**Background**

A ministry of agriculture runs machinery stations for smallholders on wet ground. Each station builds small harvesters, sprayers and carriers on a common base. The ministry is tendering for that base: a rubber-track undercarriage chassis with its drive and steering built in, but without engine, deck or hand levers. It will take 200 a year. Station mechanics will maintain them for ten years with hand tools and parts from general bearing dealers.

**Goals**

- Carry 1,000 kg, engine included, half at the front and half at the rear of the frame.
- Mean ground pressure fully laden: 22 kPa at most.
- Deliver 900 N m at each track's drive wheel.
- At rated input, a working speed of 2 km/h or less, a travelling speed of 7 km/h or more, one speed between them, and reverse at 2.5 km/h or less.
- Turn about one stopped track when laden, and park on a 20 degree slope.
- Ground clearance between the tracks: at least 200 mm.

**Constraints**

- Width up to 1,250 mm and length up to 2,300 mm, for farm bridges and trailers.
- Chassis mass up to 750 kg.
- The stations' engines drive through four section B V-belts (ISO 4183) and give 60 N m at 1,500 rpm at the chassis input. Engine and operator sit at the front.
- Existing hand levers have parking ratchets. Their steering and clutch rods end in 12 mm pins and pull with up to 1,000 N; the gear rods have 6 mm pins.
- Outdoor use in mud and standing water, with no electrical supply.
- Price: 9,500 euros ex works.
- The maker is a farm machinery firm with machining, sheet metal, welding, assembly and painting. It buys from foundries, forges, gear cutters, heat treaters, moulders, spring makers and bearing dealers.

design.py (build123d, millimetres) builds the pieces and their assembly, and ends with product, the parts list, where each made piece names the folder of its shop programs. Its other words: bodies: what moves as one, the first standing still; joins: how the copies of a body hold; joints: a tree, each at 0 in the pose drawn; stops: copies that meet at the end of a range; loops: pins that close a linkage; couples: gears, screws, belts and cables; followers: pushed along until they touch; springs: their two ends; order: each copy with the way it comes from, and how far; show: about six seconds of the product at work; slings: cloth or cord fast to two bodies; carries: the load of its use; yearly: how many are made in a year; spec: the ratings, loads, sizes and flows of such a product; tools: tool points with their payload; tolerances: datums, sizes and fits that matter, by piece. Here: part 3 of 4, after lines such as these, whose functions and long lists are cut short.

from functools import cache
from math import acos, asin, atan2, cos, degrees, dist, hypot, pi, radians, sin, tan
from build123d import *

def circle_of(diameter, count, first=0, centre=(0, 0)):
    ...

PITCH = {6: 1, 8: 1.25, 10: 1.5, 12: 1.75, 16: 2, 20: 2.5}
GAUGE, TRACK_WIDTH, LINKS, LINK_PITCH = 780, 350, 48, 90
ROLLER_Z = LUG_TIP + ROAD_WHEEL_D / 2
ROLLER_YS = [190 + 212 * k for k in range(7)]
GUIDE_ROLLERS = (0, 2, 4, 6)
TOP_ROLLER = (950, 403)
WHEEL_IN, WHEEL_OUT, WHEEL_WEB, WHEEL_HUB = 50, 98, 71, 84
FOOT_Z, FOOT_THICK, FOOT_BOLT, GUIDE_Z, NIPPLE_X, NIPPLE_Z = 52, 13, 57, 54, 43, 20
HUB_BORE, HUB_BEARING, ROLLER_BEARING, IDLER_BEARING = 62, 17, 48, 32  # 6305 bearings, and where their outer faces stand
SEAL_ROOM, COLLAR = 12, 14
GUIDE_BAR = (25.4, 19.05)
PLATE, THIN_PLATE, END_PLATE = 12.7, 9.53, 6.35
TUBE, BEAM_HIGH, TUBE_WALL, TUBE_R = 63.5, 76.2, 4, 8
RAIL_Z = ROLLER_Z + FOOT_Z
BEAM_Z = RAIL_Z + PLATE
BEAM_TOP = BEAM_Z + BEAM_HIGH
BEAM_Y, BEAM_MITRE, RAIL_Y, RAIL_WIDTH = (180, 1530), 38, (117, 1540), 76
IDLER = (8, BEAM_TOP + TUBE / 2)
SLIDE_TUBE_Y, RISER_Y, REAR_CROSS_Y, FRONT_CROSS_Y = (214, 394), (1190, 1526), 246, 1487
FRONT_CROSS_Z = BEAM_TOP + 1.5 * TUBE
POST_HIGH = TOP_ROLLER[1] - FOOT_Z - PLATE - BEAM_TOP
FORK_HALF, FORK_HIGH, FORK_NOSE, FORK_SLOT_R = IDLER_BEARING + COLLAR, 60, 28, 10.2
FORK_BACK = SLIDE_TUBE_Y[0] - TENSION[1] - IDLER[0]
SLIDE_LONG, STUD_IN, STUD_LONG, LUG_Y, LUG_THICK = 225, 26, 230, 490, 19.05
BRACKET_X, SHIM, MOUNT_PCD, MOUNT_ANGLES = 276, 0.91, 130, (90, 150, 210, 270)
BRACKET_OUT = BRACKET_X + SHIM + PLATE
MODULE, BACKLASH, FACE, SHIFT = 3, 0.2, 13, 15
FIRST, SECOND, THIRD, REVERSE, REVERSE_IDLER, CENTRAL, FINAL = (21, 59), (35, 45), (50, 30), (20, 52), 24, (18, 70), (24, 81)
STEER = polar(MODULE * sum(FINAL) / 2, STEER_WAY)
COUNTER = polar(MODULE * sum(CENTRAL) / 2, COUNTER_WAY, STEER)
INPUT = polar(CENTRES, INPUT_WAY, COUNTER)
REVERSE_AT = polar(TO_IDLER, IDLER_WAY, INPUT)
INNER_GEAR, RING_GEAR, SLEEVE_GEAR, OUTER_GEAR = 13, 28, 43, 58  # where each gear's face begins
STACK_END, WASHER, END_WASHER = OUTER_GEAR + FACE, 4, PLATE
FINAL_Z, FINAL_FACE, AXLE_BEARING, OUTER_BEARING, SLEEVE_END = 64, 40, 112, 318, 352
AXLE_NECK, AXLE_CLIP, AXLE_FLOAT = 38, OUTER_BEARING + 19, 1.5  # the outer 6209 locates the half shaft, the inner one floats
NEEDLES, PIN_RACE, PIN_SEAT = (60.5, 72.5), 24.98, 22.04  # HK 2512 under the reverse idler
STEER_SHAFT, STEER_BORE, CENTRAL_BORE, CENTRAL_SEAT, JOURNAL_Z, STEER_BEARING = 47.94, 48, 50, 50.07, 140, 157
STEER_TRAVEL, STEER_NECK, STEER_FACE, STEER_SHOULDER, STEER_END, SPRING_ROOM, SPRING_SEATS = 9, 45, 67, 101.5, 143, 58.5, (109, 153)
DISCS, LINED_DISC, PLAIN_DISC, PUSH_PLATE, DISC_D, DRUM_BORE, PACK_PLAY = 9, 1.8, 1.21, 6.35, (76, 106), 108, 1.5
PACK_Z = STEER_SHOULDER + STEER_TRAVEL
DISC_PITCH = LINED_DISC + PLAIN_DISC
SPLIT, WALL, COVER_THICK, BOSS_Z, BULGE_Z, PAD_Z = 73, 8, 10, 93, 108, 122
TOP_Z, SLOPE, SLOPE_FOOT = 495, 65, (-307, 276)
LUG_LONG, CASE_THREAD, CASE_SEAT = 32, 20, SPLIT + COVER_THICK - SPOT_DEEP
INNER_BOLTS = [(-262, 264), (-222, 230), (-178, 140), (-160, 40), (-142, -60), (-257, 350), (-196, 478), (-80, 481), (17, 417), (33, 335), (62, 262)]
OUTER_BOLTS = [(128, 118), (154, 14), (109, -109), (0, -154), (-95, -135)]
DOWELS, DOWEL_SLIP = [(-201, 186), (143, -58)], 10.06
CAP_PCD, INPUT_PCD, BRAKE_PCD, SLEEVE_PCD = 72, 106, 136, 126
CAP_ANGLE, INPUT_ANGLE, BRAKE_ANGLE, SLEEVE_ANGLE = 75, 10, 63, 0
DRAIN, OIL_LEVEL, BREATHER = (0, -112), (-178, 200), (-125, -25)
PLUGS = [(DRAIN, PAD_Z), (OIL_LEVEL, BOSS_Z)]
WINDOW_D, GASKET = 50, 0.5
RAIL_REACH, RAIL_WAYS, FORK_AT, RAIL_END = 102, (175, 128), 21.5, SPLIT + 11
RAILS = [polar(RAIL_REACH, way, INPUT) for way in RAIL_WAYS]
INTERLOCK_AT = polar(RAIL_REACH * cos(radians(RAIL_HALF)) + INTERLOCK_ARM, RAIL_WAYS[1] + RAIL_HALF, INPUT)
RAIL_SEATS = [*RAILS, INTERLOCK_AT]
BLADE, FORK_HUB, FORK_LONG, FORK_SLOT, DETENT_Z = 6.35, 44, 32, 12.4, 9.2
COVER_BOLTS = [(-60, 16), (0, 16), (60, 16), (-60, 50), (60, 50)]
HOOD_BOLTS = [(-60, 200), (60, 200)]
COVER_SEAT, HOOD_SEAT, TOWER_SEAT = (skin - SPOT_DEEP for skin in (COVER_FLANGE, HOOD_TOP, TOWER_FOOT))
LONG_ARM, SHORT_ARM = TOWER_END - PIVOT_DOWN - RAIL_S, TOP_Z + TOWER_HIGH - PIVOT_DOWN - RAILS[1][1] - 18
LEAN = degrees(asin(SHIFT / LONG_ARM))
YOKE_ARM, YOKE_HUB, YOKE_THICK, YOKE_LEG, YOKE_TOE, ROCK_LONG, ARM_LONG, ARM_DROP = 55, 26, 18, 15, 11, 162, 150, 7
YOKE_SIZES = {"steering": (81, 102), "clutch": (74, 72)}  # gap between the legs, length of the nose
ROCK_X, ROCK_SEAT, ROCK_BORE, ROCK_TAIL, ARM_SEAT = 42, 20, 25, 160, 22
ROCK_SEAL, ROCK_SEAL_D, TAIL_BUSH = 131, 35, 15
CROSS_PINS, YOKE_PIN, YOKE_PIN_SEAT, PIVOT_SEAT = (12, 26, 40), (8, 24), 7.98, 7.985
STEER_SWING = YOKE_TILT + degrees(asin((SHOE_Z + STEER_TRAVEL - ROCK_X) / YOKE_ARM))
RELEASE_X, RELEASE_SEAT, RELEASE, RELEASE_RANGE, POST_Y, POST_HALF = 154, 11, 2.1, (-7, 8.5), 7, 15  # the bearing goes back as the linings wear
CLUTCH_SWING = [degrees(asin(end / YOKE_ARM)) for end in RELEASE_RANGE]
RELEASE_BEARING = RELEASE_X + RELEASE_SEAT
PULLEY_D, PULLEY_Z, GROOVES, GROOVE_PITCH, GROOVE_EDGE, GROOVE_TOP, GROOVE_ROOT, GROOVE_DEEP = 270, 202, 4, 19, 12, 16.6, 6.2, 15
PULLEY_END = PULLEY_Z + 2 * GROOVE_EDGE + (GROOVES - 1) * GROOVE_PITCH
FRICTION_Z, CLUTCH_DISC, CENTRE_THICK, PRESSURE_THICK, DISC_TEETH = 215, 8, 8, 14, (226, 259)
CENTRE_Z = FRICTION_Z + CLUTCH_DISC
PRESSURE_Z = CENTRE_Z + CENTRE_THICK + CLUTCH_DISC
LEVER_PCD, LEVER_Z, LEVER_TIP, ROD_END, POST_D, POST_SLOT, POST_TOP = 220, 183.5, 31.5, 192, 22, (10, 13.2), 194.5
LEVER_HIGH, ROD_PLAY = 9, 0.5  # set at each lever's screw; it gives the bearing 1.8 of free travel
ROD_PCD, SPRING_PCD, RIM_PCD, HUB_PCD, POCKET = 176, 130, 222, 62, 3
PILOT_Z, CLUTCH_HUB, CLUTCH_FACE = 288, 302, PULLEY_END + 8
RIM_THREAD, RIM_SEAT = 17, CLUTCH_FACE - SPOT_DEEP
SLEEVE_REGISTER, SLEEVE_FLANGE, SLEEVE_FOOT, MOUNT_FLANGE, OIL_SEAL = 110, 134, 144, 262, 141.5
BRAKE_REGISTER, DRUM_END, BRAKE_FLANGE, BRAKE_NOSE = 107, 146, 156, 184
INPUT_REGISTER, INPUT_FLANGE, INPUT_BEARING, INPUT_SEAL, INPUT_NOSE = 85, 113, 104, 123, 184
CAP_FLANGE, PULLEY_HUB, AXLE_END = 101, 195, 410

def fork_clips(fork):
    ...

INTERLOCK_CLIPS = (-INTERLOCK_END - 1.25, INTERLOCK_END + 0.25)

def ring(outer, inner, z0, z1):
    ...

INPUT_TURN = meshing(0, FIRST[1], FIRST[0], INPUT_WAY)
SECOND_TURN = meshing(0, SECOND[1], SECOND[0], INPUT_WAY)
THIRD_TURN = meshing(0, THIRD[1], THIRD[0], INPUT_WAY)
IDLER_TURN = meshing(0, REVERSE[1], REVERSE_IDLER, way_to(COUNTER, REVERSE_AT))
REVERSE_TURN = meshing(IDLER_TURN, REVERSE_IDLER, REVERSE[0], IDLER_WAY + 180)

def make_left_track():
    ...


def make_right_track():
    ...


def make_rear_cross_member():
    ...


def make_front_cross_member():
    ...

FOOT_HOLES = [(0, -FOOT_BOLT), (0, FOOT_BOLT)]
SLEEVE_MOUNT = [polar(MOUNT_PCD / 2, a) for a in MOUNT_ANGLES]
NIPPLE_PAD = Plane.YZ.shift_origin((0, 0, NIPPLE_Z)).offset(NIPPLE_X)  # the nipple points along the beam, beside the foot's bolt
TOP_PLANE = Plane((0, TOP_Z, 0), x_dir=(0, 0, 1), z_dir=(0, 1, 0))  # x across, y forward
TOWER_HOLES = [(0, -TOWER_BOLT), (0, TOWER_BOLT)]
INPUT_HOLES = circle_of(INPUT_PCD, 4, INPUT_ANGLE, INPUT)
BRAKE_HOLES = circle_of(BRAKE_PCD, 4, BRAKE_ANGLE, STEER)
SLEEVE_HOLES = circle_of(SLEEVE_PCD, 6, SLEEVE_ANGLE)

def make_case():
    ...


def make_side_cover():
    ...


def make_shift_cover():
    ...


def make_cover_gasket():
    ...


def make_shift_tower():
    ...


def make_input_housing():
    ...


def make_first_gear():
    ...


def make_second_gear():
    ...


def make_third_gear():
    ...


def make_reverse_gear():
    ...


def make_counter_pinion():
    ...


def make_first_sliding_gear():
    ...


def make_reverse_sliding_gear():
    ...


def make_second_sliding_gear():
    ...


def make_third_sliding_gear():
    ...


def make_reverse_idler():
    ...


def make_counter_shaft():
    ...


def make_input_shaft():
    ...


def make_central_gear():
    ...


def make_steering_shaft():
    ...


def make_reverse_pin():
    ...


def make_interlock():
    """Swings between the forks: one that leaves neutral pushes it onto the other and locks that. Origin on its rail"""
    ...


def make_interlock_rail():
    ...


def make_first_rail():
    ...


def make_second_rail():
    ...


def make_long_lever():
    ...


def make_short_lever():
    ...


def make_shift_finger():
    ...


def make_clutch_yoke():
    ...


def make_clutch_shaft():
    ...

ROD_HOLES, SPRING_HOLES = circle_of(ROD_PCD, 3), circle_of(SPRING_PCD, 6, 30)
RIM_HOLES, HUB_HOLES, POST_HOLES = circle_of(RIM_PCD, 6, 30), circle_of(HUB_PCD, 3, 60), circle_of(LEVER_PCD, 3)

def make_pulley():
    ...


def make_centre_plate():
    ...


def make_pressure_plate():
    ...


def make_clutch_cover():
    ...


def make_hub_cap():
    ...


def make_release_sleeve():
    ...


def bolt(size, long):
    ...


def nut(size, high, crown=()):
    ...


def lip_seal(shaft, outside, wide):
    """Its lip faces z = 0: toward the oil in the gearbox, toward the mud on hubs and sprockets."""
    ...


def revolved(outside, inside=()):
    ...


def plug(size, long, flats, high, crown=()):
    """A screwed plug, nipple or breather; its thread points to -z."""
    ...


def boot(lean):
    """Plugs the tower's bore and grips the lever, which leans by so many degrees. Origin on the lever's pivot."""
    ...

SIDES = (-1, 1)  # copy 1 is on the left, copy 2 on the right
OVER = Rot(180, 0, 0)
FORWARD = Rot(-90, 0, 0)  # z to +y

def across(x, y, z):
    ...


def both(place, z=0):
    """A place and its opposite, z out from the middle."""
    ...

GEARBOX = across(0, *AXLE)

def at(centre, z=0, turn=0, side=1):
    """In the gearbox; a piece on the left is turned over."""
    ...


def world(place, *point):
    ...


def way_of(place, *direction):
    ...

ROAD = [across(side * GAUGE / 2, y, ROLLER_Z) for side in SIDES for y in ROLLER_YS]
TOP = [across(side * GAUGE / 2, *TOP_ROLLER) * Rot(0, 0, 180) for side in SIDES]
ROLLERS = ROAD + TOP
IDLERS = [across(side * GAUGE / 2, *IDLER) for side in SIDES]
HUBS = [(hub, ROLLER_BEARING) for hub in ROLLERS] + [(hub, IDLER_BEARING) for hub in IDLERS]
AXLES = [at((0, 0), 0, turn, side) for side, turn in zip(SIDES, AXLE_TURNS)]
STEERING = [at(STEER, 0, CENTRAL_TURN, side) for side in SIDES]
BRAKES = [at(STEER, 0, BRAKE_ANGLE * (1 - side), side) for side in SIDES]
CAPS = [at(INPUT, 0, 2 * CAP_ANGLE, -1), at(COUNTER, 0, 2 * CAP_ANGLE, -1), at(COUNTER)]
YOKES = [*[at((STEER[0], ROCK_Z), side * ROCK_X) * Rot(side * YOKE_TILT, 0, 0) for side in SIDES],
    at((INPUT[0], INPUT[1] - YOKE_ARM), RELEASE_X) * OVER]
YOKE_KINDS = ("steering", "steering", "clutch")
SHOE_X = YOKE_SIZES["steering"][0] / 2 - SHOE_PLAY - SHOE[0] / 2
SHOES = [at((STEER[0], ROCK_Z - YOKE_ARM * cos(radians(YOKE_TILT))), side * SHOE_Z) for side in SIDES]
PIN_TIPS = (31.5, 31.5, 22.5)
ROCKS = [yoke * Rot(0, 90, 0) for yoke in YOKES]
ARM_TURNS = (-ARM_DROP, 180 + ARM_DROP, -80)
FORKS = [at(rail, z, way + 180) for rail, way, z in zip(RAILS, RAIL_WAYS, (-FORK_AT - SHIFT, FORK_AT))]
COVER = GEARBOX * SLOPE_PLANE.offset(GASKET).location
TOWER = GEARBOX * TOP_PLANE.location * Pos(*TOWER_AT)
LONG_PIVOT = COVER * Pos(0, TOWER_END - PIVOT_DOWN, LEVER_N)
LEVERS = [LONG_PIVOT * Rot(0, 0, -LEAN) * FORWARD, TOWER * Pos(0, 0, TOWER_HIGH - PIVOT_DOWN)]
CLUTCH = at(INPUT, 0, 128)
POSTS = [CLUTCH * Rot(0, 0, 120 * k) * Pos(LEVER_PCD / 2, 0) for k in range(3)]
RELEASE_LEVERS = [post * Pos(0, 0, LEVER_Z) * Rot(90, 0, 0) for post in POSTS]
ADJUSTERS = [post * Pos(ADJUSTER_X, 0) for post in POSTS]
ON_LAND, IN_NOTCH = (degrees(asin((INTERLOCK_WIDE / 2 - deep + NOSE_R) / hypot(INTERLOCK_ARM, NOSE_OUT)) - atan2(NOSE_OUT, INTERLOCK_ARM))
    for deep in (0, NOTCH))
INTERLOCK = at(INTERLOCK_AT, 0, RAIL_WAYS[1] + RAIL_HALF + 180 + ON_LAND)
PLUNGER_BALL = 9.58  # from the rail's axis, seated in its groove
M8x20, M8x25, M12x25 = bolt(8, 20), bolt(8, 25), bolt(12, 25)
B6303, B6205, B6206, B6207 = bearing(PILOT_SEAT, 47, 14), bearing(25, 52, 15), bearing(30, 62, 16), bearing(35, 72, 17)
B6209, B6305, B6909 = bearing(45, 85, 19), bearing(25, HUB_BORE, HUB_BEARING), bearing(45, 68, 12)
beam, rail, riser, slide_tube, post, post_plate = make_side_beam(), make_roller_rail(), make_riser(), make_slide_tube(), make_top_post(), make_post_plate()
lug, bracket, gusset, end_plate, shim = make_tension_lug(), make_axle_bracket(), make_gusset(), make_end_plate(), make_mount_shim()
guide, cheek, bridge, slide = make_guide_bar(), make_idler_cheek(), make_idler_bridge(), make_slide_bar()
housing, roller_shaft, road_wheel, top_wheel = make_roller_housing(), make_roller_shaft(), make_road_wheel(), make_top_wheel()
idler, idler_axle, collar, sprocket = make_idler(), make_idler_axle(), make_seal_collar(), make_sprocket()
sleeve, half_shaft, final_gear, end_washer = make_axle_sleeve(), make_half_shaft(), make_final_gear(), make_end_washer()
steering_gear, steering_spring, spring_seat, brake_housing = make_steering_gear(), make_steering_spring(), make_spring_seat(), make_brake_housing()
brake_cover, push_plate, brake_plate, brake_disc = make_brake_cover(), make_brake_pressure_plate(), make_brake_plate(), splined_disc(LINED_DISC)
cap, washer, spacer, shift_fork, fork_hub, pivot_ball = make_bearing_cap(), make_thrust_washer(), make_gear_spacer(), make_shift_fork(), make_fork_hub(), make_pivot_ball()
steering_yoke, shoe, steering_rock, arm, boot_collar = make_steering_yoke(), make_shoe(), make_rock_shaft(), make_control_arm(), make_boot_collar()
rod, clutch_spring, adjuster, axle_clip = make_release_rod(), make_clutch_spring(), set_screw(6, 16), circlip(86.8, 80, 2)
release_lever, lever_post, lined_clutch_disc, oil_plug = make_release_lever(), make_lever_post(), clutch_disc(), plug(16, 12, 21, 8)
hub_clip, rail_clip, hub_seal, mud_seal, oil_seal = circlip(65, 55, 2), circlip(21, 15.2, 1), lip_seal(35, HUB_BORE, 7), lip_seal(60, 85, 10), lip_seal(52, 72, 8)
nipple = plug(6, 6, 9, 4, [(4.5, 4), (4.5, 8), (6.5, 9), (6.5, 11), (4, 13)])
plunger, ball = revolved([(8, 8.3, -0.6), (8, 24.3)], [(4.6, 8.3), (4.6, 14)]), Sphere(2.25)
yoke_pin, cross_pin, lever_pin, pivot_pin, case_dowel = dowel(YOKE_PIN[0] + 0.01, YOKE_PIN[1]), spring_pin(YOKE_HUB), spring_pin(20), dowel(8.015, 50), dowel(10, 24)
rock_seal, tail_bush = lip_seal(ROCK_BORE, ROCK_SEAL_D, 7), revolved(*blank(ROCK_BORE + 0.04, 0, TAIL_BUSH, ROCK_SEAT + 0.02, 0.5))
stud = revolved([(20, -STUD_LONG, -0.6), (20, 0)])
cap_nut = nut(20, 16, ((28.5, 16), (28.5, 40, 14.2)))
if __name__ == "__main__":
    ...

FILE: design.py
    foot_bolts = [roller * Pos(y, FOOT_Z - FOOT_THICK, 0) * Rot(90, 0, 0) for roller in ROLLERS for _, y in FOOT_HOLES]
    detents = [place * Pos(0, 0, DETENT_Z) * Rot(90, 0, 0) for place in FORKS]
    box_bearings = [at(centre, STACK_END + WASHER, 0, side) for centre, side in ((INPUT, -1), (COUNTER, -1), (COUNTER, 1))]
    steering_bearings = [place * Pos(0, 0, STEER_BEARING) for place in BRAKES]
    hub_bearings = [place for hub, face in HUBS for place in both(hub, face - HUB_BEARING)]
    pack = [PACK_Z + PUSH_PLATE + k * DISC_PITCH for k in range(DISCS)]  # pushed shut against the cover; released, it floats over PACK_PLAY
    clip_places = [at(centre, z) for centre, clips in zip(RAIL_SEATS, (fork_clips(-FORK_AT), fork_clips(FORK_AT), INTERLOCK_CLIPS)) for z in clips]
    axle_bearings = [axle * Pos(0, 0, z) for axle in AXLES for z in (AXLE_BEARING, OUTER_BEARING)]
    axle_ends = [axle * end for axle in AXLES for end in (Pos(0, 0, FINAL_Z) * OVER, Pos(0, 0, AXLE_END))]
    tracks = [side * GAUGE / 2 for side in SIDES]

    assembly = Compound(children=[
        *[Pos(x, BEAM_Y[0], BEAM_Z + BEAM_HIGH / 2) * FORWARD * beam for x in tracks],  # Side beam
        *[Pos(x, 0, RAIL_Z) * rail for x in tracks],  # Roller rail
        *[Pos(x, RISER_Y[0], BEAM_TOP + TUBE / 2) * FORWARD * riser for x in tracks],  # Riser
        *[Pos(x, SLIDE_TUBE_Y[0], IDLER[1]) * FORWARD * slide_tube for x in tracks],  # Slide tube
        across(TUBE / 2 - GAUGE / 2, REAR_CROSS_Y, IDLER[1]) * make_rear_cross_member(),  # Rear cross member-1
        across(-TUBE / 2 - GAUGE / 2, FRONT_CROSS_Y, FRONT_CROSS_Z) * make_front_cross_member(),  # Front cross member-1
        *[Pos(x, TOP_ROLLER[0], BEAM_TOP) * post for x in tracks],  # Top post
        *[Pos(x, TOP_ROLLER[0], BEAM_TOP + POST_HIGH) * post_plate for x in tracks],  # Post plate
        *[Pos(x, y, BEAM_TOP) * Rot(90, 0, 0) * lug for x in tracks for y in (LUG_Y + LUG_THICK, LUG_Y - 18.5)],  # Tension lug
        *[at((0, 0), z) * bracket for z in (-BRACKET_OUT, BRACKET_X + SHIM)],  # Axle bracket
        *[at((0, 0), BRACKET_X, 0, side) * shim for side in SIDES],  # Mount shim
        *[Pos(side * BRACKET_OUT, FRONT_CROSS_Y + TUBE / 2, FRONT_CROSS_Z - side * THIN_PLATE / 2) * Rot(0, 90 - 90 * side, 0) * gusset for side in SIDES],  # Gusset
        *[across(x, FRONT_CROSS_Y, FRONT_CROSS_Z) * end_plate for x in (-(GAUGE + TUBE) / 2 - END_PLATE, (GAUGE + TUBE) / 2)],  # End plate
        Pos(tracks[0], 0, 0) * make_left_track(),  # Left track-1
        Pos(tracks[1], 0, 0) * make_right_track(),  # Right track-1
        *[roller * housing for roller in ROLLERS],  # Roller housing
        *[roller * roller_shaft for roller in ROLLERS],  # Roller shaft
        *[place * road_wheel for roller in ROAD for place in both(roller)],  # Road wheel
        *[place * top_wheel for roller in TOP for place in both(roller)],  # Top wheel
        *[place * cap_nut for roller in ROLLERS for place in both(roller, WHEEL_HUB)],  # Wheel nut, thread lock
        *[place * B6305[0] for place in hub_bearings],  # Hub bearing inner ring
        *[place * B6305[1] for place in hub_bearings],  # Hub bearing outer ring
        *[place * hub_clip for hub, face in HUBS for place in both(hub, face + 0.12)],  # Hub circlip
        *[place * OVER * hub_seal for hub, face in HUBS for place in both(hub, face + SEAL_ROOM - 0.5)],  # Hub seal
        *[place * collar for hub, face in HUBS for place in both(hub, face)],  # Seal collar
        *[roller * NIPPLE_PAD.offset(-0.1).location * nipple for roller in ROLLERS],  # Grease nipple
        *[place * M12x25 for place in foot_bolts],  # Roller bolt, thread lock
        *[Pos(x, ROLLER_YS[0], ROLLER_Z - GUIDE_Z) * guide for x in tracks],  # Guide bar
        *[Pos(x, ROLLER_YS[k], ROLLER_Z - GUIDE_Z - GUIDE_BAR[1]) * OVER * bolt(10, 30) for x in tracks for k in GUIDE_ROLLERS],  # Guide bolt, thread lock
        *[place * idler for place in IDLERS],  # Idler
        *[place * idler_axle for place in IDLERS],  # Idler axle
        *[place * nut(20, 18) for hub in IDLERS for place in both(hub, FORK_HALF + THIN_PLATE)],  # Idler nut, thread lock
        *[place * cheek for hub in IDLERS for place in both(hub, FORK_HALF)],  # Idler cheek
        *[Pos(x, IDLER[0] + FORK_BACK - PLATE, IDLER[1]) * FORWARD * bridge for x in tracks],  # Idler bridge
        *[Pos(x, IDLER[0] + FORK_BACK, IDLER[1]) * FORWARD * slide for x in tracks],  # Slide bar
        *[Pos(x, IDLER[0] + FORK_BACK + SLIDE_LONG - STUD_IN + STUD_LONG, IDLER[1]) * FORWARD * stud for x in tracks],  # Tension stud
        *[Pos(x, IDLER[0] + FORK_BACK + SLIDE_LONG, IDLER[1]) * FORWARD * nut(20, 10) for x in tracks],  # Stud nut
        *[Pos(x, y, IDLER[1]) * FORWARD * nut(20, 18) for x in tracks for y in (LUG_Y - 18, LUG_Y + LUG_THICK)],  # Tension nut
        GEARBOX * make_case(),  # Case-1
        GEARBOX * make_side_cover(),  # Side cover-1
        *[at(centre, SPLIT - 14) * case_dowel for centre in DOWELS],  # Case dowel
        *[at(centre, CASE_SEAT) * M8x25 for centre in INNER_BOLTS + OUTER_BOLTS],  # Case bolt, thread lock
        *[GEARBOX * Pos(*centre, -z) * OVER * oil_plug for centre, z in PLUGS],  # Oil plug
        GEARBOX * TOP_PLANE.location * Pos(*BREATHER[::-1]) * plug(20, 10, 24, 8, [(14, 8), (14, 14), (26, 14), (26, 24, 3)]),  # Breather-1
        *[at((0, 0), 0, 0, side) * sleeve for side in SIDES],  # Axle sleeve
        *[at(centre, SLEEVE_FLANGE, 0, side) * M12x25 for side in SIDES for centre in SLEEVE_HOLES],  # Sleeve bolt, thread lock
        *[at(centre, BRACKET_OUT, 0, side) * bolt(12, 30) for side in SIDES for centre in SLEEVE_MOUNT],  # Mounting bolt, thread lock
        *[axle * half_shaft for axle in AXLES],  # Half shaft
        *[place * B6209[0] for place in axle_bearings],  # Axle bearing inner ring
        *[place * B6209[1] for place in axle_bearings],  # Axle bearing outer ring
        *[axle * Pos(0, 0, AXLE_CLIP + 0.05) * axle_clip for axle in AXLES],  # Axle circlip
        *[axle * Pos(0, 0, OIL_SEAL - 8) * oil_seal for axle in AXLES],  # Oil seal
        *[axle * Pos(0, 0, SLEEVE_END - 0.5) * OVER * mud_seal for axle in AXLES],  # Mud seal
        *[axle * final_gear for axle in AXLES],  # Final gear
        *[axle * sprocket for axle in AXLES],  # Sprocket
        *[place * end_washer for place in axle_ends],  # End washer
        *[place * Pos(0, 0, END_WASHER) * bolt(16, 35) for place in axle_ends],  # Axle bolt, thread lock
        STEERING[1] * make_steering_shaft(),  # Steering shaft-1
        STEERING[1] * make_central_gear(),  # Central gear-1
        *[place * steering_gear for place in STEERING],  # Steering gear
        *[place * Pos(0, 0, SPRING_SEATS[0]) * steering_spring for place in STEERING],  # Steering spring
        *[place * spring_seat for place in STEERING],  # Spring seat
        *[place * Pos(0, 0, PACK_Z) * push_plate for place in STEERING],  # Brake pressure plate
        *[place * Pos(0, 0, z) * brake_disc for place in STEERING for z in pack],  # Brake disc
        *[place * Pos(0, 0, z + LINED_DISC) * brake_plate for place in BRAKES for z in pack[:-1]],  # Brake plate
        *[place * brake_housing for place in BRAKES],  # Brake housing
        *[place * brake_cover for place in BRAKES],  # Brake cover
        *[at(centre, BRAKE_FLANGE, 0, side) * bolt(8, 45) for side in SIDES for centre in BRAKE_HOLES],  # Brake bolt, thread lock
        *[place * B6205[0] for place in box_bearings],  # Gearbox bearing inner ring
        *[place * B6205[1] for place in box_bearings],  # Gearbox bearing outer ring

        *[place * B6207[0] for place in steering_bearings],  # Steering bearing inner ring
        *[place * B6207[1] for place in steering_bearings],  # Steering bearing outer ring
        *[place * Pos(0, 0, -WASHER) * washer for place in box_bearings],  # Thrust washer
        *[place * cap for place in CAPS],  # Bearing cap
        *[place * Pos(*centre, CAP_FLANGE) * M8x20 for place in CAPS for centre in circle_of(CAP_PCD, 4, CAP_ANGLE)],  # Cap bolt, thread lock
        at(COUNTER) * make_counter_shaft(),  # Counter shaft-1
        at(COUNTER) * make_counter_pinion(),  # Counter pinion-1
        at(COUNTER, OUTER_GEAR, 0, -1) * make_first_gear(),  # First gear-1
        at(COUNTER, INNER_GEAR, 0, -1) * make_third_gear(),  # Third gear-1
        at(COUNTER, INNER_GEAR) * make_second_gear(),  # Second gear-1
        at(COUNTER, OUTER_GEAR) * make_reverse_gear(),  # Reverse gear-1
        *[at(COUNTER, 0, 0, side) * spacer for side in SIDES],  # Gear spacer
        at(REVERSE_AT, 0, IDLER_TURN) * make_reverse_idler(),  # Reverse idler-1
        at(REVERSE_AT) * revolved([(32.03, z, -0.5) for z in NEEDLES], [(25.02, z) for z in NEEDLES]),  # Needle bearing-1
        at(REVERSE_AT) * make_reverse_pin(),  # Reverse pin-1
        at(REVERSE_AT, BOSS_Z) * ring(30, 10.5, 0, 2.5),  # Pin washer-1
        at(REVERSE_AT, BOSS_Z + 2.5) * bolt(10, 20),  # Pin bolt, thread lock-1
        at(INPUT, 0, INPUT_TURN) * make_input_shaft(),  # Input shaft-1
        at(INPUT, SHIFT, INPUT_TURN, -1) * make_first_sliding_gear(),  # First sliding gear-1
        at(INPUT, SHIFT, THIRD_TURN, -1) * make_third_sliding_gear(),  # Third sliding gear-1
        at(INPUT, 0, REVERSE_TURN) * make_reverse_sliding_gear(),  # Reverse sliding gear-1
        at(INPUT, 0, SECOND_TURN) * make_second_sliding_gear(),  # Second sliding gear-1
        at(INPUT) * make_input_housing(),  # Input housing-1
        *[at(centre, INPUT_FLANGE) * bolt(8, 35) for centre in INPUT_HOLES],  # Input bolt, thread lock
        at(INPUT, INPUT_BEARING) * B6207[0],  # Input bearing inner ring-1
        at(INPUT, INPUT_BEARING) * B6207[1],  # Input bearing outer ring-1
        at(INPUT, PULLEY_HUB) * B6206[0],  # Pulley bearing inner ring-1
        at(INPUT, PULLEY_HUB) * B6206[1],  # Pulley bearing outer ring-1
        at(INPUT, INPUT_SEAL) * lip_seal(32, 47, 7),  # Input seal-1
        at(RAILS[0]) * make_first_rail(),  # First rail-1
        at(RAILS[1]) * make_second_rail(),  # Second rail-1
        *[place * Pos(0, 0, -BLADE / 2) * shift_fork for place in FORKS],  # Shift fork
        *[place * fork_hub for place in FORKS],  # Fork hub
        at(INTERLOCK_AT) * make_interlock_rail(),  # Interlock rail-1
        INTERLOCK * make_interlock(),  # Interlock-1
        *[place * rail_clip for place in clip_places],  # Rail circlip
        *[place * plunger for place in detents],  # Detent plunger
        *[place * Pos(0, 0, PLUNGER_BALL) * ball for place in detents],  # Detent ball
        COVER * Pos(0, 0, -GASKET) * make_cover_gasket(),  # Cover gasket-1
        COVER * make_shift_cover(),  # Shift cover-1
        *[COVER * Pos(*centre, COVER_SEAT) * bolt(10, 25) for centre in COVER_BOLTS],  # Cover bolt, thread lock
        *[COVER * Pos(*centre, HOOD_SEAT) * bolt(10, 60) for centre in HOOD_BOLTS],  # Hood bolt, thread lock
        TOWER * make_shift_tower(),  # Shift tower-1
        *[TOWER * Pos(*centre, TOWER_SEAT) * M8x20 for centre in TOWER_HOLES],  # Tower bolt, thread lock
        LEVERS[0] * make_long_lever(),  # Long lever-1
        LEVERS[1] * make_short_lever(),  # Short lever-1
        LEVERS[0] * Pos(0, 0, -LONG_ARM) * Rot(90, 0, 0) * make_shift_finger(),  # Shift finger-1
        *[place * pivot_ball for place in LEVERS],  # Pivot ball
        *[place * FORWARD * Pos(0, 0, -25) * pivot_pin for place in LEVERS],  # Pivot pin
        LONG_PIVOT * FORWARD * boot(LEAN),  # Long lever boot-1
        LEVERS[1] * boot(0),  # Short lever boot-1
        *[place * boot_collar for place in LEVERS],  # Boot collar
        *[place * steering_yoke for place in YOKES[:2]],  # Steering yoke
        YOKES[2] * make_clutch_yoke(),  # Clutch yoke-1
        *[place * Pos(0, -YOKE_ARM, 0) * Rot(0, 90 * way, 0) * Pos(0, 0, tip) * yoke_pin for place, tip in zip(YOKES, PIN_TIPS) for way in SIDES],  # Yoke pin
        *[place * Pos(way * SHOE_X, 0, 0) * shoe for place in SHOES for way in SIDES],  # Shoe
        *[place * Pos(YOKE_SIZES[kind][1] - back, 0, 0) * cross_pin for place, kind in zip(YOKES, YOKE_KINDS) for back in CROSS_PINS],  # Cross pin
        *[place * steering_rock for place in ROCKS[:2]],  # Rock shaft
        ROCKS[2] * make_clutch_shaft(),  # Clutch shaft-1
        *[place * Pos(0, 0, ROCK_SEAL) * rock_seal for place in ROCKS[:2]],  # Rock shaft seal
        *[place * Pos(0, 0, -ROCK_TAIL - 0.5) * tail_bush for place in ROCKS[:2]],  # Tail bush
        *[place * Pos(0, 0, ROCK_LONG) * Rot(0, 0, turn) * arm for place, turn in zip(ROCKS, ARM_TURNS)],  # Control arm
        at(INPUT, RELEASE_X) * make_release_sleeve(),  # Release sleeve-1
        at(INPUT, RELEASE_BEARING) * B6909[0],  # Release bearing inner ring-1
        at(INPUT, RELEASE_BEARING) * B6909[1],  # Release bearing outer ring-1
        *[place * lever_post for place in POSTS],  # Lever post
        *[place * Pos(0, 0, PULLEY_Z) * OVER * nut(10, 5) for place in POSTS],  # Post nut
        *[place * Pos(0, 0, -THIN_PLATE / 2) * release_lever for place in RELEASE_LEVERS],  # Release lever
        *[place * Pos(0, 0, ROD_END - ROD_PLAY - 16) * OVER * adjuster for place in ADJUSTERS],  # Lever screw
        *[place * Pos(0, 0, LEVER_Z - LEVER_HIGH / 2) * OVER * nut(6, 3) for place in ADJUSTERS],  # Lever nut
        *[place * lever_pin for place in RELEASE_LEVERS],  # Lever pin
        *[CLUTCH * Pos(*centre) * rod for centre in ROD_HOLES],  # Release rod
        CLUTCH * make_pulley(),  # Pulley-1
        *[at(INPUT, z, INPUT_TURN) * lined_clutch_disc for z in (FRICTION_Z, CENTRE_Z + CENTRE_THICK)],  # Clutch disc
        CLUTCH * make_centre_plate(),  # Centre plate-1
        CLUTCH * make_pressure_plate(),  # Pressure plate-1
        *[CLUTCH * Pos(*centre, PRESSURE_Z + PRESSURE_THICK - POCKET) * clutch_spring for centre in SPRING_HOLES],  # Clutch spring
        CLUTCH * make_clutch_cover(),  # Clutch cover-1
        *[CLUTCH * Pos(*centre, RIM_SEAT) * M8x20 for centre in RIM_HOLES],  # Rim bolt, thread lock
        at(INPUT, PILOT_Z) * B6303[0],  # Pilot bearing inner ring-1
        at(INPUT, PILOT_Z) * B6303[1],  # Pilot bearing outer ring-1
        at(INPUT, CLUTCH_HUB) * ring(30, 17, 0, 3),  # Shaft washer-1
        at(INPUT, CLUTCH_HUB + 3) * nut(16, 14.8, ((22.6, 14.8), (22.6, 19.6, -1.7))),  # Shaft nut-1
        CLUTCH * make_hub_cap(),  # Hub cap-1
        *[CLUTCH * Pos(*centre, CLUTCH_HUB + 6) * bolt(6, 16) for centre in HUB_HOLES],  # Hub cap bolt, thread lock
    ])


# ---------------------------------------------------------------- product

X, Y, Z = [1, 0, 0], [0, 1, 0], [0, 0, 1]
LEFT, BACK, DOWN = [-1, 0, 0], [0, -1, 0], [0, 0, -1]
NAMES = ("left", "right")
OUT = (LEFT, X)
TEAL, BLACK, STEEL, ZINC = "#12a5a8 paint", "black paint", "steel", "zinc steel"
S355, CRMO, GEAR_STEEL, C45, IRON, DUCTILE = "structural steel S355", "alloy steel 42CrMo4", "case-hardening steel 16MnCr5", "steel C45", "cast iron", "ductile iron"
BRONZE, LOCK = "phosphor bronze", ", thread lock"


def of(name, unit=0, count=1):
    """The copies of a piece that belong to one unit, when each unit has count of them."""
    return [f"{name}-{unit * count + k + 1}" for k in range(count)]


def every(name, count):
    return of(name, 0, count)


def rings(name, number):
    return [f"{name} bearing {part} ring-{number}" for part in ("inner", "outer")]


def put(copies, way=None, travel=0):
    step = {"put": [copies] if isinstance(copies, str) else copies}
    return {**step, "from": way, "travel": travel} if way else step


def thread(size, start, end, male=False, pitch=None):
    return {"male": male, "d": size, "pitch": pitch or PITCH[size], "from": list(start), "to": list(end)}


def made(material, finish, *names):
    return {name: {"folder": name.lower().replace(" ", "_"), "material": material, "finish": finish} for name in names}


def bought(what, finish=None, **more):
    return {"bought": what, **({"finish": finish} if finish else {}), **more}


def two_rings(name, what, grams=None):
    return {f"{name} bearing {part} ring": bought(what,
        **({"material": "bearing steel 100Cr6", "finish": STEEL, "grams": round(grams * share)} if grams else {}))
        for part, share in (("inner", 0.35), ("outer", 0.65))}


pieces = {
    **made(S355, BLACK, "Side beam", "Roller rail", "Riser", "Slide tube", "Rear cross member", "Top post", "Post plate", "Tension lug",
        "Axle bracket", "Gusset", "End plate", "Guide bar", "Idler cheek", "Idler bridge", "Slide bar"),
    **made(S355, TEAL, "Front cross member", "Control arm", "Release lever"),
    **made(S355, ZINC, "Mount shim"),
    **made(C45, TEAL, "Clutch yoke", "Lever post"),
    **made(BRONZE, "bronze", "Shoe"),
    **made(DUCTILE, BLACK, "Roller housing"),
    **made(CRMO, BLACK, "Road wheel", "Top wheel", "Idler", "Sprocket"),  # cast grade
    **made(IRON, TEAL, "Case", "Side cover", "Shift cover", "Shift tower", "Brake housing", "Brake cover", "Input housing", "Bearing cap", "Pulley",
        "Clutch cover", "Hub cap"),
    **made(DUCTILE, TEAL, "Axle sleeve"),
    **made(IRON, STEEL, "Pressure plate", "Centre plate"),
    **made(CRMO, STEEL, "Roller shaft", "Idler axle", "Half shaft", "Steering shaft", "Counter shaft", "Input shaft", "First rail", "Second rail",
        "Interlock rail", "Shift finger"),
    **made(CRMO, TEAL, "Rock shaft", "Clutch shaft"),
    **made(GEAR_STEEL, STEEL, "Final gear", "Central gear", "Steering gear", "Counter pinion", "First gear", "Second gear", "Third gear",
        "Reverse gear", "Reverse idler", "Reverse pin", "First sliding gear", "Second sliding gear", "Third sliding gear", "Reverse sliding gear"),
    **made(C45, STEEL, "Gear spacer", "Thrust washer", "Spring seat", "Brake plate", "Brake pressure plate", "Steering yoke", "Pivot ball"),
    **made(S355, STEEL, "Shift fork", "Fork hub", "Interlock"),
    **made(C45, ZINC, "Seal collar", "End washer", "Long lever", "Short lever", "Boot collar", "Release rod", "Release sleeve"),
    **made("spring steel", "blackened steel", "Steering spring", "Clutch spring"),
    **made("card", "grey card", "Cover gasket"),
    **{f"{side} track": bought(f"rubber track {TRACK_WIDTH} x {LINK_PITCH} x {LINKS}, steel cords and cores, {side.lower()} side", "#55585c rubber",
        material="rubber NR", grams=100000) for side in ("Left", "Right")},
    **two_rings("Hub", "ball bearing 6305-RS, 25 x 62 x 17, sealed side outward", 230),  # the open side takes the hub's grease; the idlers are packed at assembly
    **two_rings("Gearbox", "BEARING 6205"),
    **two_rings("Pilot", "ball bearing 6303-2RS, 17 x 47 x 14", 115),
    **two_rings("Input", "ball bearing 6207, 35 x 72 x 17", 290),
    **two_rings("Pulley", "ball bearing 6206-2RS, 30 x 62 x 16", 200),
    **two_rings("Axle", "ball bearing 6209-2RS, 45 x 85 x 19", 410),
    **two_rings("Steering", "ball bearing 6207, 35 x 72 x 17", 290),
    **two_rings("Release", "ball bearing 6909-2RS, 45 x 68 x 12", 130),
    "Needle bearing": bought("drawn cup needle bearing HK 2512, 25 x 32 x 12", STEEL, material="bearing steel 100Cr6", grams=21),
    "Hub circlip": bought("circlip DIN 472 62 x 2", "blackened steel", material="spring steel", flexible=True, grams=11),
    "Axle circlip": bought("circlip for bores SB 85 x 2, groove 86.8 x 2.2", "blackened steel", material="spring steel", flexible=True, grams=14),
    "Rail circlip": bought("circlip DIN 471 16 x 1", "blackened steel", material="spring steel", flexible=True, grams=1),
    "Hub seal": bought("lip seal 35 x 62 x 7", "black rubber", material="rubber NBR", grams=24),
    "Mud seal": bought("lip seal 60 x 85 x 10", "black rubber", material="rubber NBR", grams=50),
    "Oil seal": bought("lip seal 52 x 72 x 8", "black rubber", material="rubber NBR", grams=30),
    "Input seal": bought("lip seal 32 x 47 x 7", "black rubber", material="rubber NBR", grams=12),
    **{f"{name} lever boot": bought(f"shift lever boot 16 x 40, drawn {pose}", "black rubber", material="rubber CR", grams=14)
        for name, pose in (("Long", "leaning"), ("Short", "upright"))},
    "Rock shaft seal": bought("lip seal 25 x 35 x 7", "black rubber", material="rubber NBR", grams=6),
    "Tail bush": bought("sintered bronze bush ISO 2795 20 x 25 x 15", "bronze", material="sintered bronze", grams=18),
    "Brake disc": bought("wet friction disc 106 x 1.8, paper on a steel core, 24 teeth", "dark grey", material="steel C45", grams=44),
    "Clutch disc": bought("lined clutch disc 160 x 8, splined hub", "dark grey", material="steel C45", grams=800),
    "Grease nipple": bought("grease nipple DIN 71412 A M6", ZINC, material="steel C45", grams=4, threads=[thread(6, (0, 0, 0), (0, 0, -6), True)]),
    "Oil plug": bought("drain and level plug M16 x 1.5 with captive sealing ring", TEAL, material="steel C45", grams=40,
        threads=[thread(16, (0, 0, 0), (0, 0, -12), True, 1.5)]),
    "Breather": bought("filler and breather plug M20 x 1.5", TEAL, material="steel C45", grams=70, threads=[thread(20, (0, 0, 0), (0, 0, -10), True, 1.5)]),
    "Detent plunger": bought("spring ball plunger M8 x 16, 40 N, with thread lock patch", "blackened steel", material="steel C45", grams=4,
        threads=[thread(8, (0, 0, 24.3), (0, 0, 8.3), True)]),
    "Detent ball": bought("spring ball plunger M8 x 16, 40 N, with thread lock patch", STEEL, material="bearing steel 100Cr6", grams=0.4),
    "Tension stud": bought(f"ROD M20x{STUD_LONG}"),
    "Stud nut": bought("ISO4035 M20"),
    "Tension nut": bought("ISO4032 M20"),
    "Idler nut" + LOCK: bought("ISO4032 M20"),
    "Wheel nut" + LOCK: bought("DIN1587 M20"),
    "Post nut": bought("ISO4035 M10", TEAL),
    "Lever screw": bought("ISO4026 M6x16"),
    "Lever nut": bought("ISO4035 M6", TEAL),
    "Pin washer": bought("large washer ISO 7093 M10, 30 x 2.5", TEAL, material="mild steel S235", grams=12),
    "Shaft washer": bought("ISO7089 M16"),
    "Shaft nut": bought("ISO7040 M16"),
    **{name: bought(f"ISO2338 {size}") for name, size in (("Case dowel", "10x24"), ("Pivot pin", "8x50"))},
    "Yoke pin": bought("hardened dowel pin ISO 8734 8 x 24", STEEL, material="bearing steel 100Cr6", grams=9),
    **{name: bought(f"slotted spring pin ISO 8752 6 x {long}", "blackened steel", material="spring steel", grams=3)
        for name, long in (("Cross pin", YOKE_HUB), ("Lever pin", 20))},
    **{f"{name} bolt{LOCK}": bought(f"ISO4017 {size}")
        for name, size in (("Roller", "M12x25"), ("Guide", "M10x30"), ("Mounting", "M12x30"), ("Axle", "M16x35"))},
    **{f"{name} bolt{LOCK}": bought(f"ISO4017 {size}", TEAL)
        for name, size in (("Case", "M8x25"), ("Sleeve", "M12x25"), ("Brake", "M8x45"), ("Cap", "M8x20"), ("Input", "M8x35"), ("Cover", "M10x25"),
        ("Hood", "M10x60"), ("Tower", "M8x20"), ("Rim", "M8x20"), ("Hub cap", "M6x16"), ("Pin", "M10x20"))},
}
pieces["Case"]["threads"] = [*[thread(16, (*centre, -z), (*centre, 14 - z), pitch=1.5) for centre, z in PLUGS],
    thread(20, (BREATHER[0], TOP_Z, BREATHER[1]), (BREATHER[0], TOP_Z - 10, BREATHER[1]), pitch=1.5)]
pieces["Slide bar"]["threads"] = [thread(20, (0, 0, SLIDE_LONG), (0, 0, SLIDE_LONG - STUD_IN - 4))]
pieces["Pressure plate"]["threads"] = [thread(8, (*centre, PRESSURE_Z), (*centre, PRESSURE_Z + PRESSURE_THICK)) for centre in ROD_HOLES]
pieces["Release rod"]["threads"] = [thread(8, (0, 0, PRESSURE_Z + 2), (0, 0, PRESSURE_Z + 12), True)]
pieces["Pulley"]["threads"] = [thread(10, (*centre, PULLEY_Z), (*centre, PULLEY_Z + 15)) for centre in POST_HOLES]
pieces["Lever post"]["threads"] = [thread(10, (0, 0, POST_TOP + 2.3), (0, 0, PULLEY_Z + 12), True)]

bodies, joints, joins, couples, followers, stops, loops, springs, order = {"frame": []}, [], [], [], [], [], [], [], []


def joint(name, kind, on, copies, place, axis=X, **more):
    bodies[name] = copies
    joints.append({"name": name, "type": kind, "on": on, "moves": name, "at": world(place, 0, 0, 0), "axis": axis, **more})


def gears(follows, drive, teeth, between):
    couples.append({"follows": follows, "drive": drive, "ratio": -teeth[0] / teeth[1], "between": between})


def join(kind, *pairs):
    joins.extend([a, b, kind] for a, b in pairs)


def hub_steps(k, hub, shaft):
    """Circlips, bearings, shaft, seals and collars of a roller's housing or an idler."""
    clips, seals, collars = (of(name, k, 2) for name in ("Hub circlip", "Hub seal", "Seal collar"))
    join("press", *[(seal, hub) for seal in seals])
    return [put(hub), put(clips[0], LEFT, 30), put(rings("Hub", 2 * k + 1), X, 120), put(shaft, X, 180), put(rings("Hub", 2 * k + 2), X, 100),
        put(clips[1], X, 90), *[put(part, end, 80) for pair in (seals, collars) for part, end in zip(pair, OUT)]]


# Frame: MIG welded in a jig, then painted
frame = [put("Side beam-1"), put("Slide tube-1", Z, 80), put("Riser-1", Z, 80), put("Rear cross member-1", X, 80), put("Slide tube-2", X, 80),
    put("Side beam-2", DOWN, 80), put("Riser-2", Z, 80)]
frame += [{"group": "gearbox mount", "steps": [put("Front cross member-1"), put("Axle bracket-1", LEFT, 170), put("Axle bracket-2", X, 170),
    put(every("Gusset", 2), Y, 120)]}, put("@gearbox mount", Z, 120)]
frame += [put("End plate-1", LEFT, 20), put("End plate-2", X, 20), put(every("Roller rail", 2), DOWN, 40), put(every("Top post", 2), Z, 60),
    put(every("Post plate", 2), Z, 40), put(every("Tension lug", 4), Z, 70)]
for n in (1, 2):
    join("weld", *[(f"{name}-{n}", f"Side beam-{n}") for name in ("Roller rail", "Riser", "Slide tube", "Top post")],
        *[(lug, f"Side beam-{n}") for lug in of("Tension lug", n - 1, 2)], (f"Post plate-{n}", f"Top post-{n}"), ("Rear cross member-1", f"Slide tube-{n}"))
    join("weld", *[(f"{name}-{n}", "Front cross member-1") for name in ("Riser", "Axle bracket", "Gusset", "End plate")],
        (f"Gusset-{n}", f"Axle bracket-{n}"), (f"End plate-{n}", f"Riser-{n}"))
order += frame

# Gearbox: pulley, clutch, change gears, steering gears, final drives. The chassis is sold without an engine and has no electrics:
# the buyer's engine drives the pulley by V-belts, and rods from the buyer's hand levers hook into the eyes of the arms.
# Those levers carry the parking ratchet and the clutch rod's return spring.
# From pulley to sprocket: 36.9 in first, 16.9 in second, 7.9 in third, 34.1 in reverse; 1.8, 3.8 and 8.2 km/h at 1500 rpm.
# Clutch: six springs press four faces with 1140 N, which carry 100 N m; the rated input is 60 N m.
joint("input shaft", "hinge", "frame", ["Input shaft-1", *every("Clutch disc", 2), "Shaft washer-1", "Shaft nut-1", "Thrust washer-1",
    "Gearbox bearing inner ring-1", "Pilot bearing inner ring-1", "Input bearing inner ring-1", "Pulley bearing inner ring-1"], at(INPUT))
joint("pulley", "hinge", "input shaft", ["Pulley-1", "Centre plate-1", "Clutch cover-1", "Hub cap-1", "Pulley bearing outer ring-1",
    "Pilot bearing outer ring-1", *every("Rim bolt" + LOCK, 6), *every("Hub cap bolt" + LOCK, 3), *every("Clutch spring", 6),
    *every("Lever post", 3), *every("Post nut", 3), *every("Lever pin", 3)], at(INPUT, PULLEY_Z), holds_by=["Pressure plate-1", "Clutch disc-2"])  # slips with the clutch released, or above 100 N m
joint("release bearing", "slide", "frame", ["Release sleeve-1", "Release bearing inner ring-1"], at(INPUT, RELEASE_BEARING), range=list(RELEASE_RANGE))
joint("release ring", "hinge", "release bearing", ["Release bearing outer ring-1"], at(INPUT, RELEASE_BEARING + 6))
couples.append({"follows": "release bearing", "drive": "clutch arm", "ratio": RELEASE_RANGE[1] / CLUTCH_SWING[1], "between": ["Release sleeve-1", "Yoke pin-5"]})
for n, place in enumerate(RELEASE_LEVERS, 1):
    joint(f"release lever {n}", "hinge", "pulley", [f"Release lever-{n}", f"Lever screw-{n}", f"Lever nut-{n}"], place, way_of(place, 0, 0, -1),
        range=[degrees(end / (LEVER_PCD / 2 - LEVER_TIP)) for end in RELEASE_RANGE])
    followers.append({"joint": f"release lever {n}", "between": [f"Release lever-{n}", "Release bearing outer ring-1"], "toward": -1})
    join("press", (f"Lever pin-{n}", f"Lever post-{n}"))
joint("pressure plate", "slide", "pulley", ["Pressure plate-1", *every("Release rod", 3)], at(INPUT, PRESSURE_Z), range=[0, RELEASE])
followers.append({"joint": "pressure plate", "between": ["Release rod-1", "Lever screw-1"], "toward": -1})
joint("first and third", "slide", "input shaft", ["First sliding gear-1", "Third sliding gear-1"], at(INPUT, -SLEEVE_GEAR), range=[0, 2 * SHIFT])
joint("second and reverse", "slide", "input shaft", ["Reverse sliding gear-1", "Second sliding gear-1"], at(INPUT, SLEEVE_GEAR), range=[-SHIFT, SHIFT])
joint("counter shaft", "hinge", "frame", ["Counter shaft-1", "Counter pinion-1", "First gear-1", "Second gear-1", "Third gear-1", "Reverse gear-1",
    *every("Gear spacer", 2), "Thrust washer-2", "Thrust washer-3", "Gearbox bearing inner ring-2", "Gearbox bearing inner ring-3"], at(COUNTER))
joint("reverse idler", "hinge", "frame", ["Reverse idler-1", "Needle bearing-1"], at(REVERSE_AT, OUTER_GEAR + FACE / 2))
joint("steering shaft", "hinge", "frame", ["Steering shaft-1", "Central gear-1", *every("Spring seat", 2),
    *every("Steering bearing inner ring", 2), *every("Steering spring", 2)], at(STEER))
gears("counter shaft", "input shaft", FIRST, ["First gear-1", "First sliding gear-1"])
gears("reverse idler", "counter shaft", (REVERSE[1], REVERSE_IDLER), ["Reverse idler-1", "Reverse gear-1"])
gears("steering shaft", "counter shaft", CENTRAL, ["Central gear-1", "Counter pinion-1"])
join("press", ("Third sliding gear-1", "First sliding gear-1"), ("Second sliding gear-1", "Reverse sliding gear-1"),
    ("Central gear-1", "Steering shaft-1"), ("Reverse pin-1", "Side cover-1"), ("Input seal-1", "Input housing-1"), ("Shift finger-1", "Long lever-1"))
join("press", ("Needle bearing-1", "Reverse idler-1"), ("Release bearing inner ring-1", "Release sleeve-1"),
    ("Input bearing inner ring-1", "Input shaft-1"), ("Pulley bearing outer ring-1", "Pulley-1"), ("Pilot bearing outer ring-1", "Clutch cover-1"),
    *[(bearing_ring, "Steering shaft-1") for bearing_ring in every("Steering bearing inner ring", 2)],
    *zip(every("Gearbox bearing inner ring", 3), ("Input shaft-1", "Counter shaft-1", "Counter shaft-1")),
    *[(pin, "Case-1") for pin in every("Case dowel", 2)])  # the dowels are a light drive fit, m6 in H7
springs += [{"copy": f"Clutch spring-{k + 1}", "from": ["pressure plate", world(CLUTCH, *centre, PRESSURE_Z + PRESSURE_THICK - POCKET)],
    "to": ["pulley", world(CLUTCH, *centre, PULLEY_END + POCKET)]} for k, centre in enumerate(SPRING_HOLES)]

# Shift levers, forks and their detents
SWING, BOOTS = degrees(asin(SHIFT / SHORT_ARM)), ("Long lever boot-1", "Short lever boot-1")
for k, (gear, lever_name, cluster, travel, swing) in enumerate((("first and third", "Long lever-1", "First sliding gear-1", [0, 2 * SHIFT],
    [-2 * LEAN, 0]), ("second and reverse", "Short lever-1", "Reverse sliding gear-1", [-SHIFT, SHIFT], [-SWING, SWING]))):
    n, fork_name, rail_name = k + 1, f"Shift fork-{k + 1}", ("First rail-1", "Second rail-1")[k]
    detent, unlocked = FORKS[k] * Pos(0, 0, DETENT_Z) * Rot(90, 0, 0), {"after": {"first and third lever": -LEAN}} if k else {}
    joint(f"{gear} lever", "hinge", "frame", [lever_name, f"Pivot ball-{n}", f"Pivot pin-{n}", f"Boot collar-{n}", *["Shift finger-1"][k:]], LEVERS[k],
        way_of(LEVERS[k], 0, 1, 0), range=swing, **unlocked)
    joint(f"{gear} fork", "slide", "frame", [fork_name, f"Fork hub-{n}", f"Detent plunger-{n}"], FORKS[k], range=travel,
        holds_by=[f"Detent ball-{n}", rail_name], **unlocked)
    joint(f"{gear} detent", "slide", f"{gear} fork", [f"Detent ball-{n}"], detent * Pos(0, 0, PLUNGER_BALL), way_of(detent, 0, 0, 1), range=[0, 1])
    loops.append({"between": [f"{gear} fork", f"{gear} lever"], "type": "slot", "at": world(LEVERS[k], 0, 0, -(LONG_ARM, SHORT_ARM)[k]),
        "axis": way_of(LEVERS[k], 0, 1, 0), "along": (way_of(COVER, 0, 1, 0), Z)[k]})
    couples.append({"follows": gear, "drive": f"{gear} fork", "ratio": 1, "between": [cluster, fork_name]})
    followers.append({"joint": f"{gear} detent", "between": [f"Detent ball-{n}", rail_name], "toward": -1})
    stops += [{"joint": f"{gear} fork", "at": end, "between": [f"Fork hub-{n}", clip]} for end, clip in zip(travel, of("Rail circlip", k, 2))]
    join("weld", (fork_name, f"Fork hub-{n}"))
    join("press", (BOOTS[k], ("Shift cover-1", "Shift tower-1")[k]))
    join("press", (f"Pivot pin-{n}", lever_name), (f"Pivot pin-{n}", f"Pivot ball-{n}"), (f"Boot collar-{n}", lever_name))
joint("interlock", "hinge", "frame", ["Interlock-1"], INTERLOCK, range=[IN_NOTCH - ON_LAND, 0])
followers.append({"joint": "interlock", "between": ["Interlock-1", "Shift fork-1"], "toward": -1})

# Steering arms and clutch arm. A steering arm frees its track after 6 mm of the gear's travel and has the brake's pack shut at 9;
# gear, spring and yoke have room for 12.5, for wear. 1000 N at its eye, 200 N on the buyer's hand lever of 5 to 1, press the 17 working faces
# with 2400 N: 175 N m, or 5.1 kN at the track. Turning about that track takes 3.6 to 4.2 kN laden, and a slope of 20 degrees 2.8 kN a side.
YOKE_NAMES, ROCK_NAMES = [*every("Steering yoke", 2), "Clutch yoke-1"], [*every("Rock shaft", 2), "Clutch shaft-1"]
for k, (name, axis, swing) in enumerate((("left steering arm", Y, [0, STEER_SWING]), ("right steering arm", BACK, [0, STEER_SWING]),
    ("clutch arm", Y, CLUTCH_SWING))):
    n, pins = k + 1, of("Cross pin", k, len(CROSS_PINS)) + of("Yoke pin", k, 2)
    joint(name, "hinge", "frame", [YOKE_NAMES[k], ROCK_NAMES[k], f"Control arm-{n}", *pins], YOKES[k], axis, range=swing, holds_by="hand")
    join("weld", (f"Control arm-{n}", ROCK_NAMES[k]))
    join("press", *[(pin, YOKE_NAMES[k]) for pin in pins])


def yoke_steps(k):
    return [put(YOKE_NAMES[k]), put(f"Yoke pin-{2 * k + 1}", BACK, 40), put(f"Yoke pin-{2 * k + 2}", Y, 90)]


def rock_steps(k):
    parts = [put(ROCK_NAMES[k]), put(f"Control arm-{k + 1}", Y, 30)]
    return [{"group": f"arm {k + 1}", "steps": parts}, put(f"@arm {k + 1}", Y, 330 if k < 2 else 150),
        put(of("Cross pin", k, len(CROSS_PINS)), way_of(YOKES[k], 0, 0, 1 if k < 2 else -1), 40)]


def steering_steps(k):
    shoes = [{"put": [name], "path": [[0, way * 12, 0], [0, 0, -60]]} for name, way in zip(of("Shoe", k, 2), (1, -1))]
    bush, seal = f"Tail bush-{k + 1}", f"Rock shaft seal-{k + 1}"
    join("press", (bush, "Case-1"), (seal, "Case-1"))
    return [{"put": [bush], "path": [[0, 20, 0], [150, 0, 0]]}, put(seal, Y, 20),
        {"group": f"steering {k + 1}", "steps": [*yoke_steps(k), *shoes, put(f"Steering gear-{k + 1}", DOWN, 70)]}, put(f"@steering {k + 1}", X, 230),
        *rock_steps(k)]


def axle_steps(k):
    n, out, inward = k + 1, OUT[k], OUT[1 - k]
    parts = [put(f"Axle sleeve-{n}"), put(f"Oil seal-{n}", inward, 45), put(rings("Axle", 2 * k + 1), inward, 40), put(f"Half shaft-{n}", out, 300),
        put(rings("Axle", 2 * k + 2), out, 110), put(f"Axle circlip-{n}", out, 90), put(f"Mud seal-{n}", out, 90)]
    return [{"group": f"axle {n}", "steps": parts}, put(f"@axle {n}", out, 80), put(of("Sleeve bolt" + LOCK, k, 6), out, 310),
        put(f"Final gear-{n}", inward, 200), put(f"End washer-{2 * k + 1}", inward, 150), put(f"Axle bolt{LOCK}-{2 * k + 1}", inward, 160)]


def selector_steps(k, sleeve_gear, ring_gear, rail_name):
    n, clips = k + 1, of("Rail circlip", k, 2)
    cluster = {"group": f"cluster {n}", "steps": [put(sleeve_gear), put(ring_gear, OUT[1 - k], 40)]}
    parts = [put(f"Fork hub-{n}"), put(f"Shift fork-{n}", LEFT, 15), put(rail_name, X, 170), put(clips[0], LEFT, 110), put(clips[1], X, 80),
        put([f"Detent plunger-{n}", f"Detent ball-{n}"], way_of(FORKS[k], 0, -1, 0), 25), cluster, put(f"@cluster {n}", way_of(FORKS[k], 1, 0, 0), 60)]
    lock = [put("Interlock-1"), put("Interlock rail-1", X, 150), put("Rail circlip-5", LEFT, 40), put("Rail circlip-6", X, 40)]
    parts += [{"group": "interlock", "steps": lock}, put("@interlock", way_of(INTERLOCK, 0, -1, 0), 40)] * k
    return [{"group": f"selector {n}", "steps": parts}, put(f"@selector {n}", X, 200)]


def cap_steps(k, way):
    return [put(f"Bearing cap-{k + 1}", way, 30), put(of("Cap bolt" + LOCK, k, 4), way, 25)]


def brake_steps(k):
    """The pack is stacked in the open drum. The seat's spigot stands in the free spring and meets the journal first; the bearing then keeps both."""
    n, discs, plates = k + 1, of("Brake disc", k, DISCS), of("Brake plate", k, DISCS - 1)
    stack = [name for pair in zip(discs, plates) for name in pair] + discs[-1:]
    parts = [f"Brake housing-{n}", f"Brake pressure plate-{n}", *stack, f"Steering spring-{n}", f"Spring seat-{n}", rings("Steering", n), f"Brake cover-{n}"]
    return [*[put(name, OUT[k], 80) for name in parts], put(of("Brake bolt" + LOCK, k, 4), OUT[k], 50)]


def lever_steps(k, name, bore, **more):
    along, pin = way_of(LEVERS[k], 0, 0, 1), way_of(LEVERS[k], 0, -1, 0)
    parts = [put(name), put(f"Pivot ball-{k + 1}", along, 120)]
    return [{"group": f"lever {k + 1}", "steps": parts}, {**put(f"@lever {k + 1}", bore, 190), **more}, put(f"Pivot pin-{k + 1}", pin, 60),
        put(BOOTS[k], along, 100), put(f"Boot collar-{k + 1}", along, 70)]


UP_SLOPE, OFF_SLOPE = way_of(COVER, 0, 1, 0), way_of(COVER, 0, 0, 1)
gearbox = [put("Case-1"), put(every("Case dowel", 2), X, 30), put(every("Oil plug", 2), LEFT, 20), *axle_steps(0)]
gearbox += [{"group": "counter shaft", "steps": [put("Counter shaft-1"), put("Thrust washer-2", LEFT, 40), put(rings("Gearbox", 2), LEFT, 40)]}]
gearbox += [put(name, X, 190) for name in ("@counter shaft", "First gear-1", "Gear spacer-1")]
gearbox += [*steering_steps(0), *selector_steps(0, "First sliding gear-1", "Third sliding gear-1", "First rail-1"), put("Third gear-1", X, 140),
    put("Counter pinion-1", X, 130)]
gearbox += [{"group": "central gear", "steps": [put("Steering shaft-1"), put("Central gear-1", LEFT, 210)]}, put("@central gear", X, 290),
    put("Second gear-1", X, 100), put("Gear spacer-2", X, 90), *steering_steps(1)]
gearbox += [*selector_steps(1, "Reverse sliding gear-1", "Second sliding gear-1", "Second rail-1"), put("Reverse gear-1", X, 100),
    put("Thrust washer-3", X, 40)]
gearbox += [{"group": "side cover", "steps": [put("Side cover-1"),
    {"group": "reverse idler", "steps": [put("Reverse idler-1"), put("Needle bearing-1", X, 20)]}, put("@reverse idler", LEFT, 30),
    put("Reverse pin-1", LEFT, 50), put("Pin washer-1", X, 20), put(f"Pin bolt{LOCK}-1", X, 30), *axle_steps(1)]}, put("@side cover", X, 300),
    put(every("Case bolt" + LOCK, len(INNER_BOLTS + OUTER_BOLTS)), X, 30)]
gearbox += [put(rings("Gearbox", 3), X, 40), *cap_steps(1, LEFT), *cap_steps(2, X)]  # pressed on with the shaft backed through the open left seat
gearbox += [*brake_steps(0), *brake_steps(1)]
gearbox += [{"group": "input shaft", "steps": [put("Input shaft-1"), put(rings("Input", 1), X, 240)]}, put("@input shaft", X, 230)]  # through the gears that hang in their forks
gearbox += [{"group": "input housing", "steps": [put("Input housing-1"), put("Input seal-1", LEFT, 60)]},
    put("@input housing", X, 260), put(every("Input bolt" + LOCK, 4), X, 40)]
gearbox += [put("Thrust washer-1", LEFT, 40), put(rings("Gearbox", 1), LEFT, 40), *cap_steps(0, LEFT)]
release = [*yoke_steps(2), put("Release sleeve-1", Z, 60), put(rings("Release", 1), X, 20)]
gearbox += [{"group": "clutch yoke", "steps": release}, put("@clutch yoke", X, 200), *rock_steps(2)]
clutch = [put("Pulley-1"), put(rings("Pulley", 1), LEFT, 30)]
for n, place in enumerate(RELEASE_LEVERS, 1):
    clutch += [{"group": f"post {n}", "steps": [put(f"Lever post-{n}"), put(f"Post nut-{n}", X, 25)]}, put(f"@post {n}", LEFT, 25),
        put(f"Release lever-{n}", LEFT, 25), put(f"Lever pin-{n}", way_of(place, 0, 0, 1), 30), put(f"Lever screw-{n}", LEFT, 25),
        put(f"Lever nut-{n}", LEFT, 15)]
clutch += [put(name, X, 90) for name in ("Clutch disc-1", "Centre plate-1", "Clutch disc-2")]
clutch += [{"group": "pressure plate", "steps": [put("Pressure plate-1"), put(every("Release rod", 3), LEFT, 20)]}, put("@pressure plate", X, 120)]
clutch += [put(every("Clutch spring", 6), X, 70), put("Clutch cover-1", X, 30), put(every("Rim bolt" + LOCK, 6), X, 25)]
gearbox += [{"group": "clutch", "steps": clutch}, put("@clutch", X, 160), put(rings("Pilot", 1), X, 50), put("Shaft washer-1", X, 35),
    put("Shaft nut-1", X, 35), put("Hub cap-1", X, 35), put(every("Hub cap bolt" + LOCK, 3), X, 20)]
gearbox += [{"group": "tower", "steps": [put("Shift tower-1"), *lever_steps(1, "Short lever-1", Z)]}, put("@tower", Z, 60),
    put(every("Tower bolt" + LOCK, 2), Z, 25), put("Breather-1", Z, 20), put("Cover gasket-1", OFF_SLOPE, 20)]
gearbox += [{"group": "shift cover", "steps": [put("Shift cover-1"),
    *lever_steps(0, "Long lever-1", UP_SLOPE, turn={"at": world(LEVERS[0], 0, 0, 0), "axis": OFF_SLOPE, "angle": LEAN}),
    put("Shift finger-1", [-v for v in OFF_SLOPE], 50)]}, put("@shift cover", OFF_SLOPE, 100),
    put(every("Cover bolt" + LOCK, 5) + every("Hood bolt" + LOCK, 2), OFF_SLOPE, 65)]
order += [{"group": "gearbox", "steps": gearbox}, put("@gearbox", Y, 260), put(every("Mount shim", 2), BACK, 95)]  # mounting bolts are of grade 10.9, at 100 N m

# Each side: steering gear, axle, tensioner, idler, rollers and track
UNLOCKED = 5 * 360
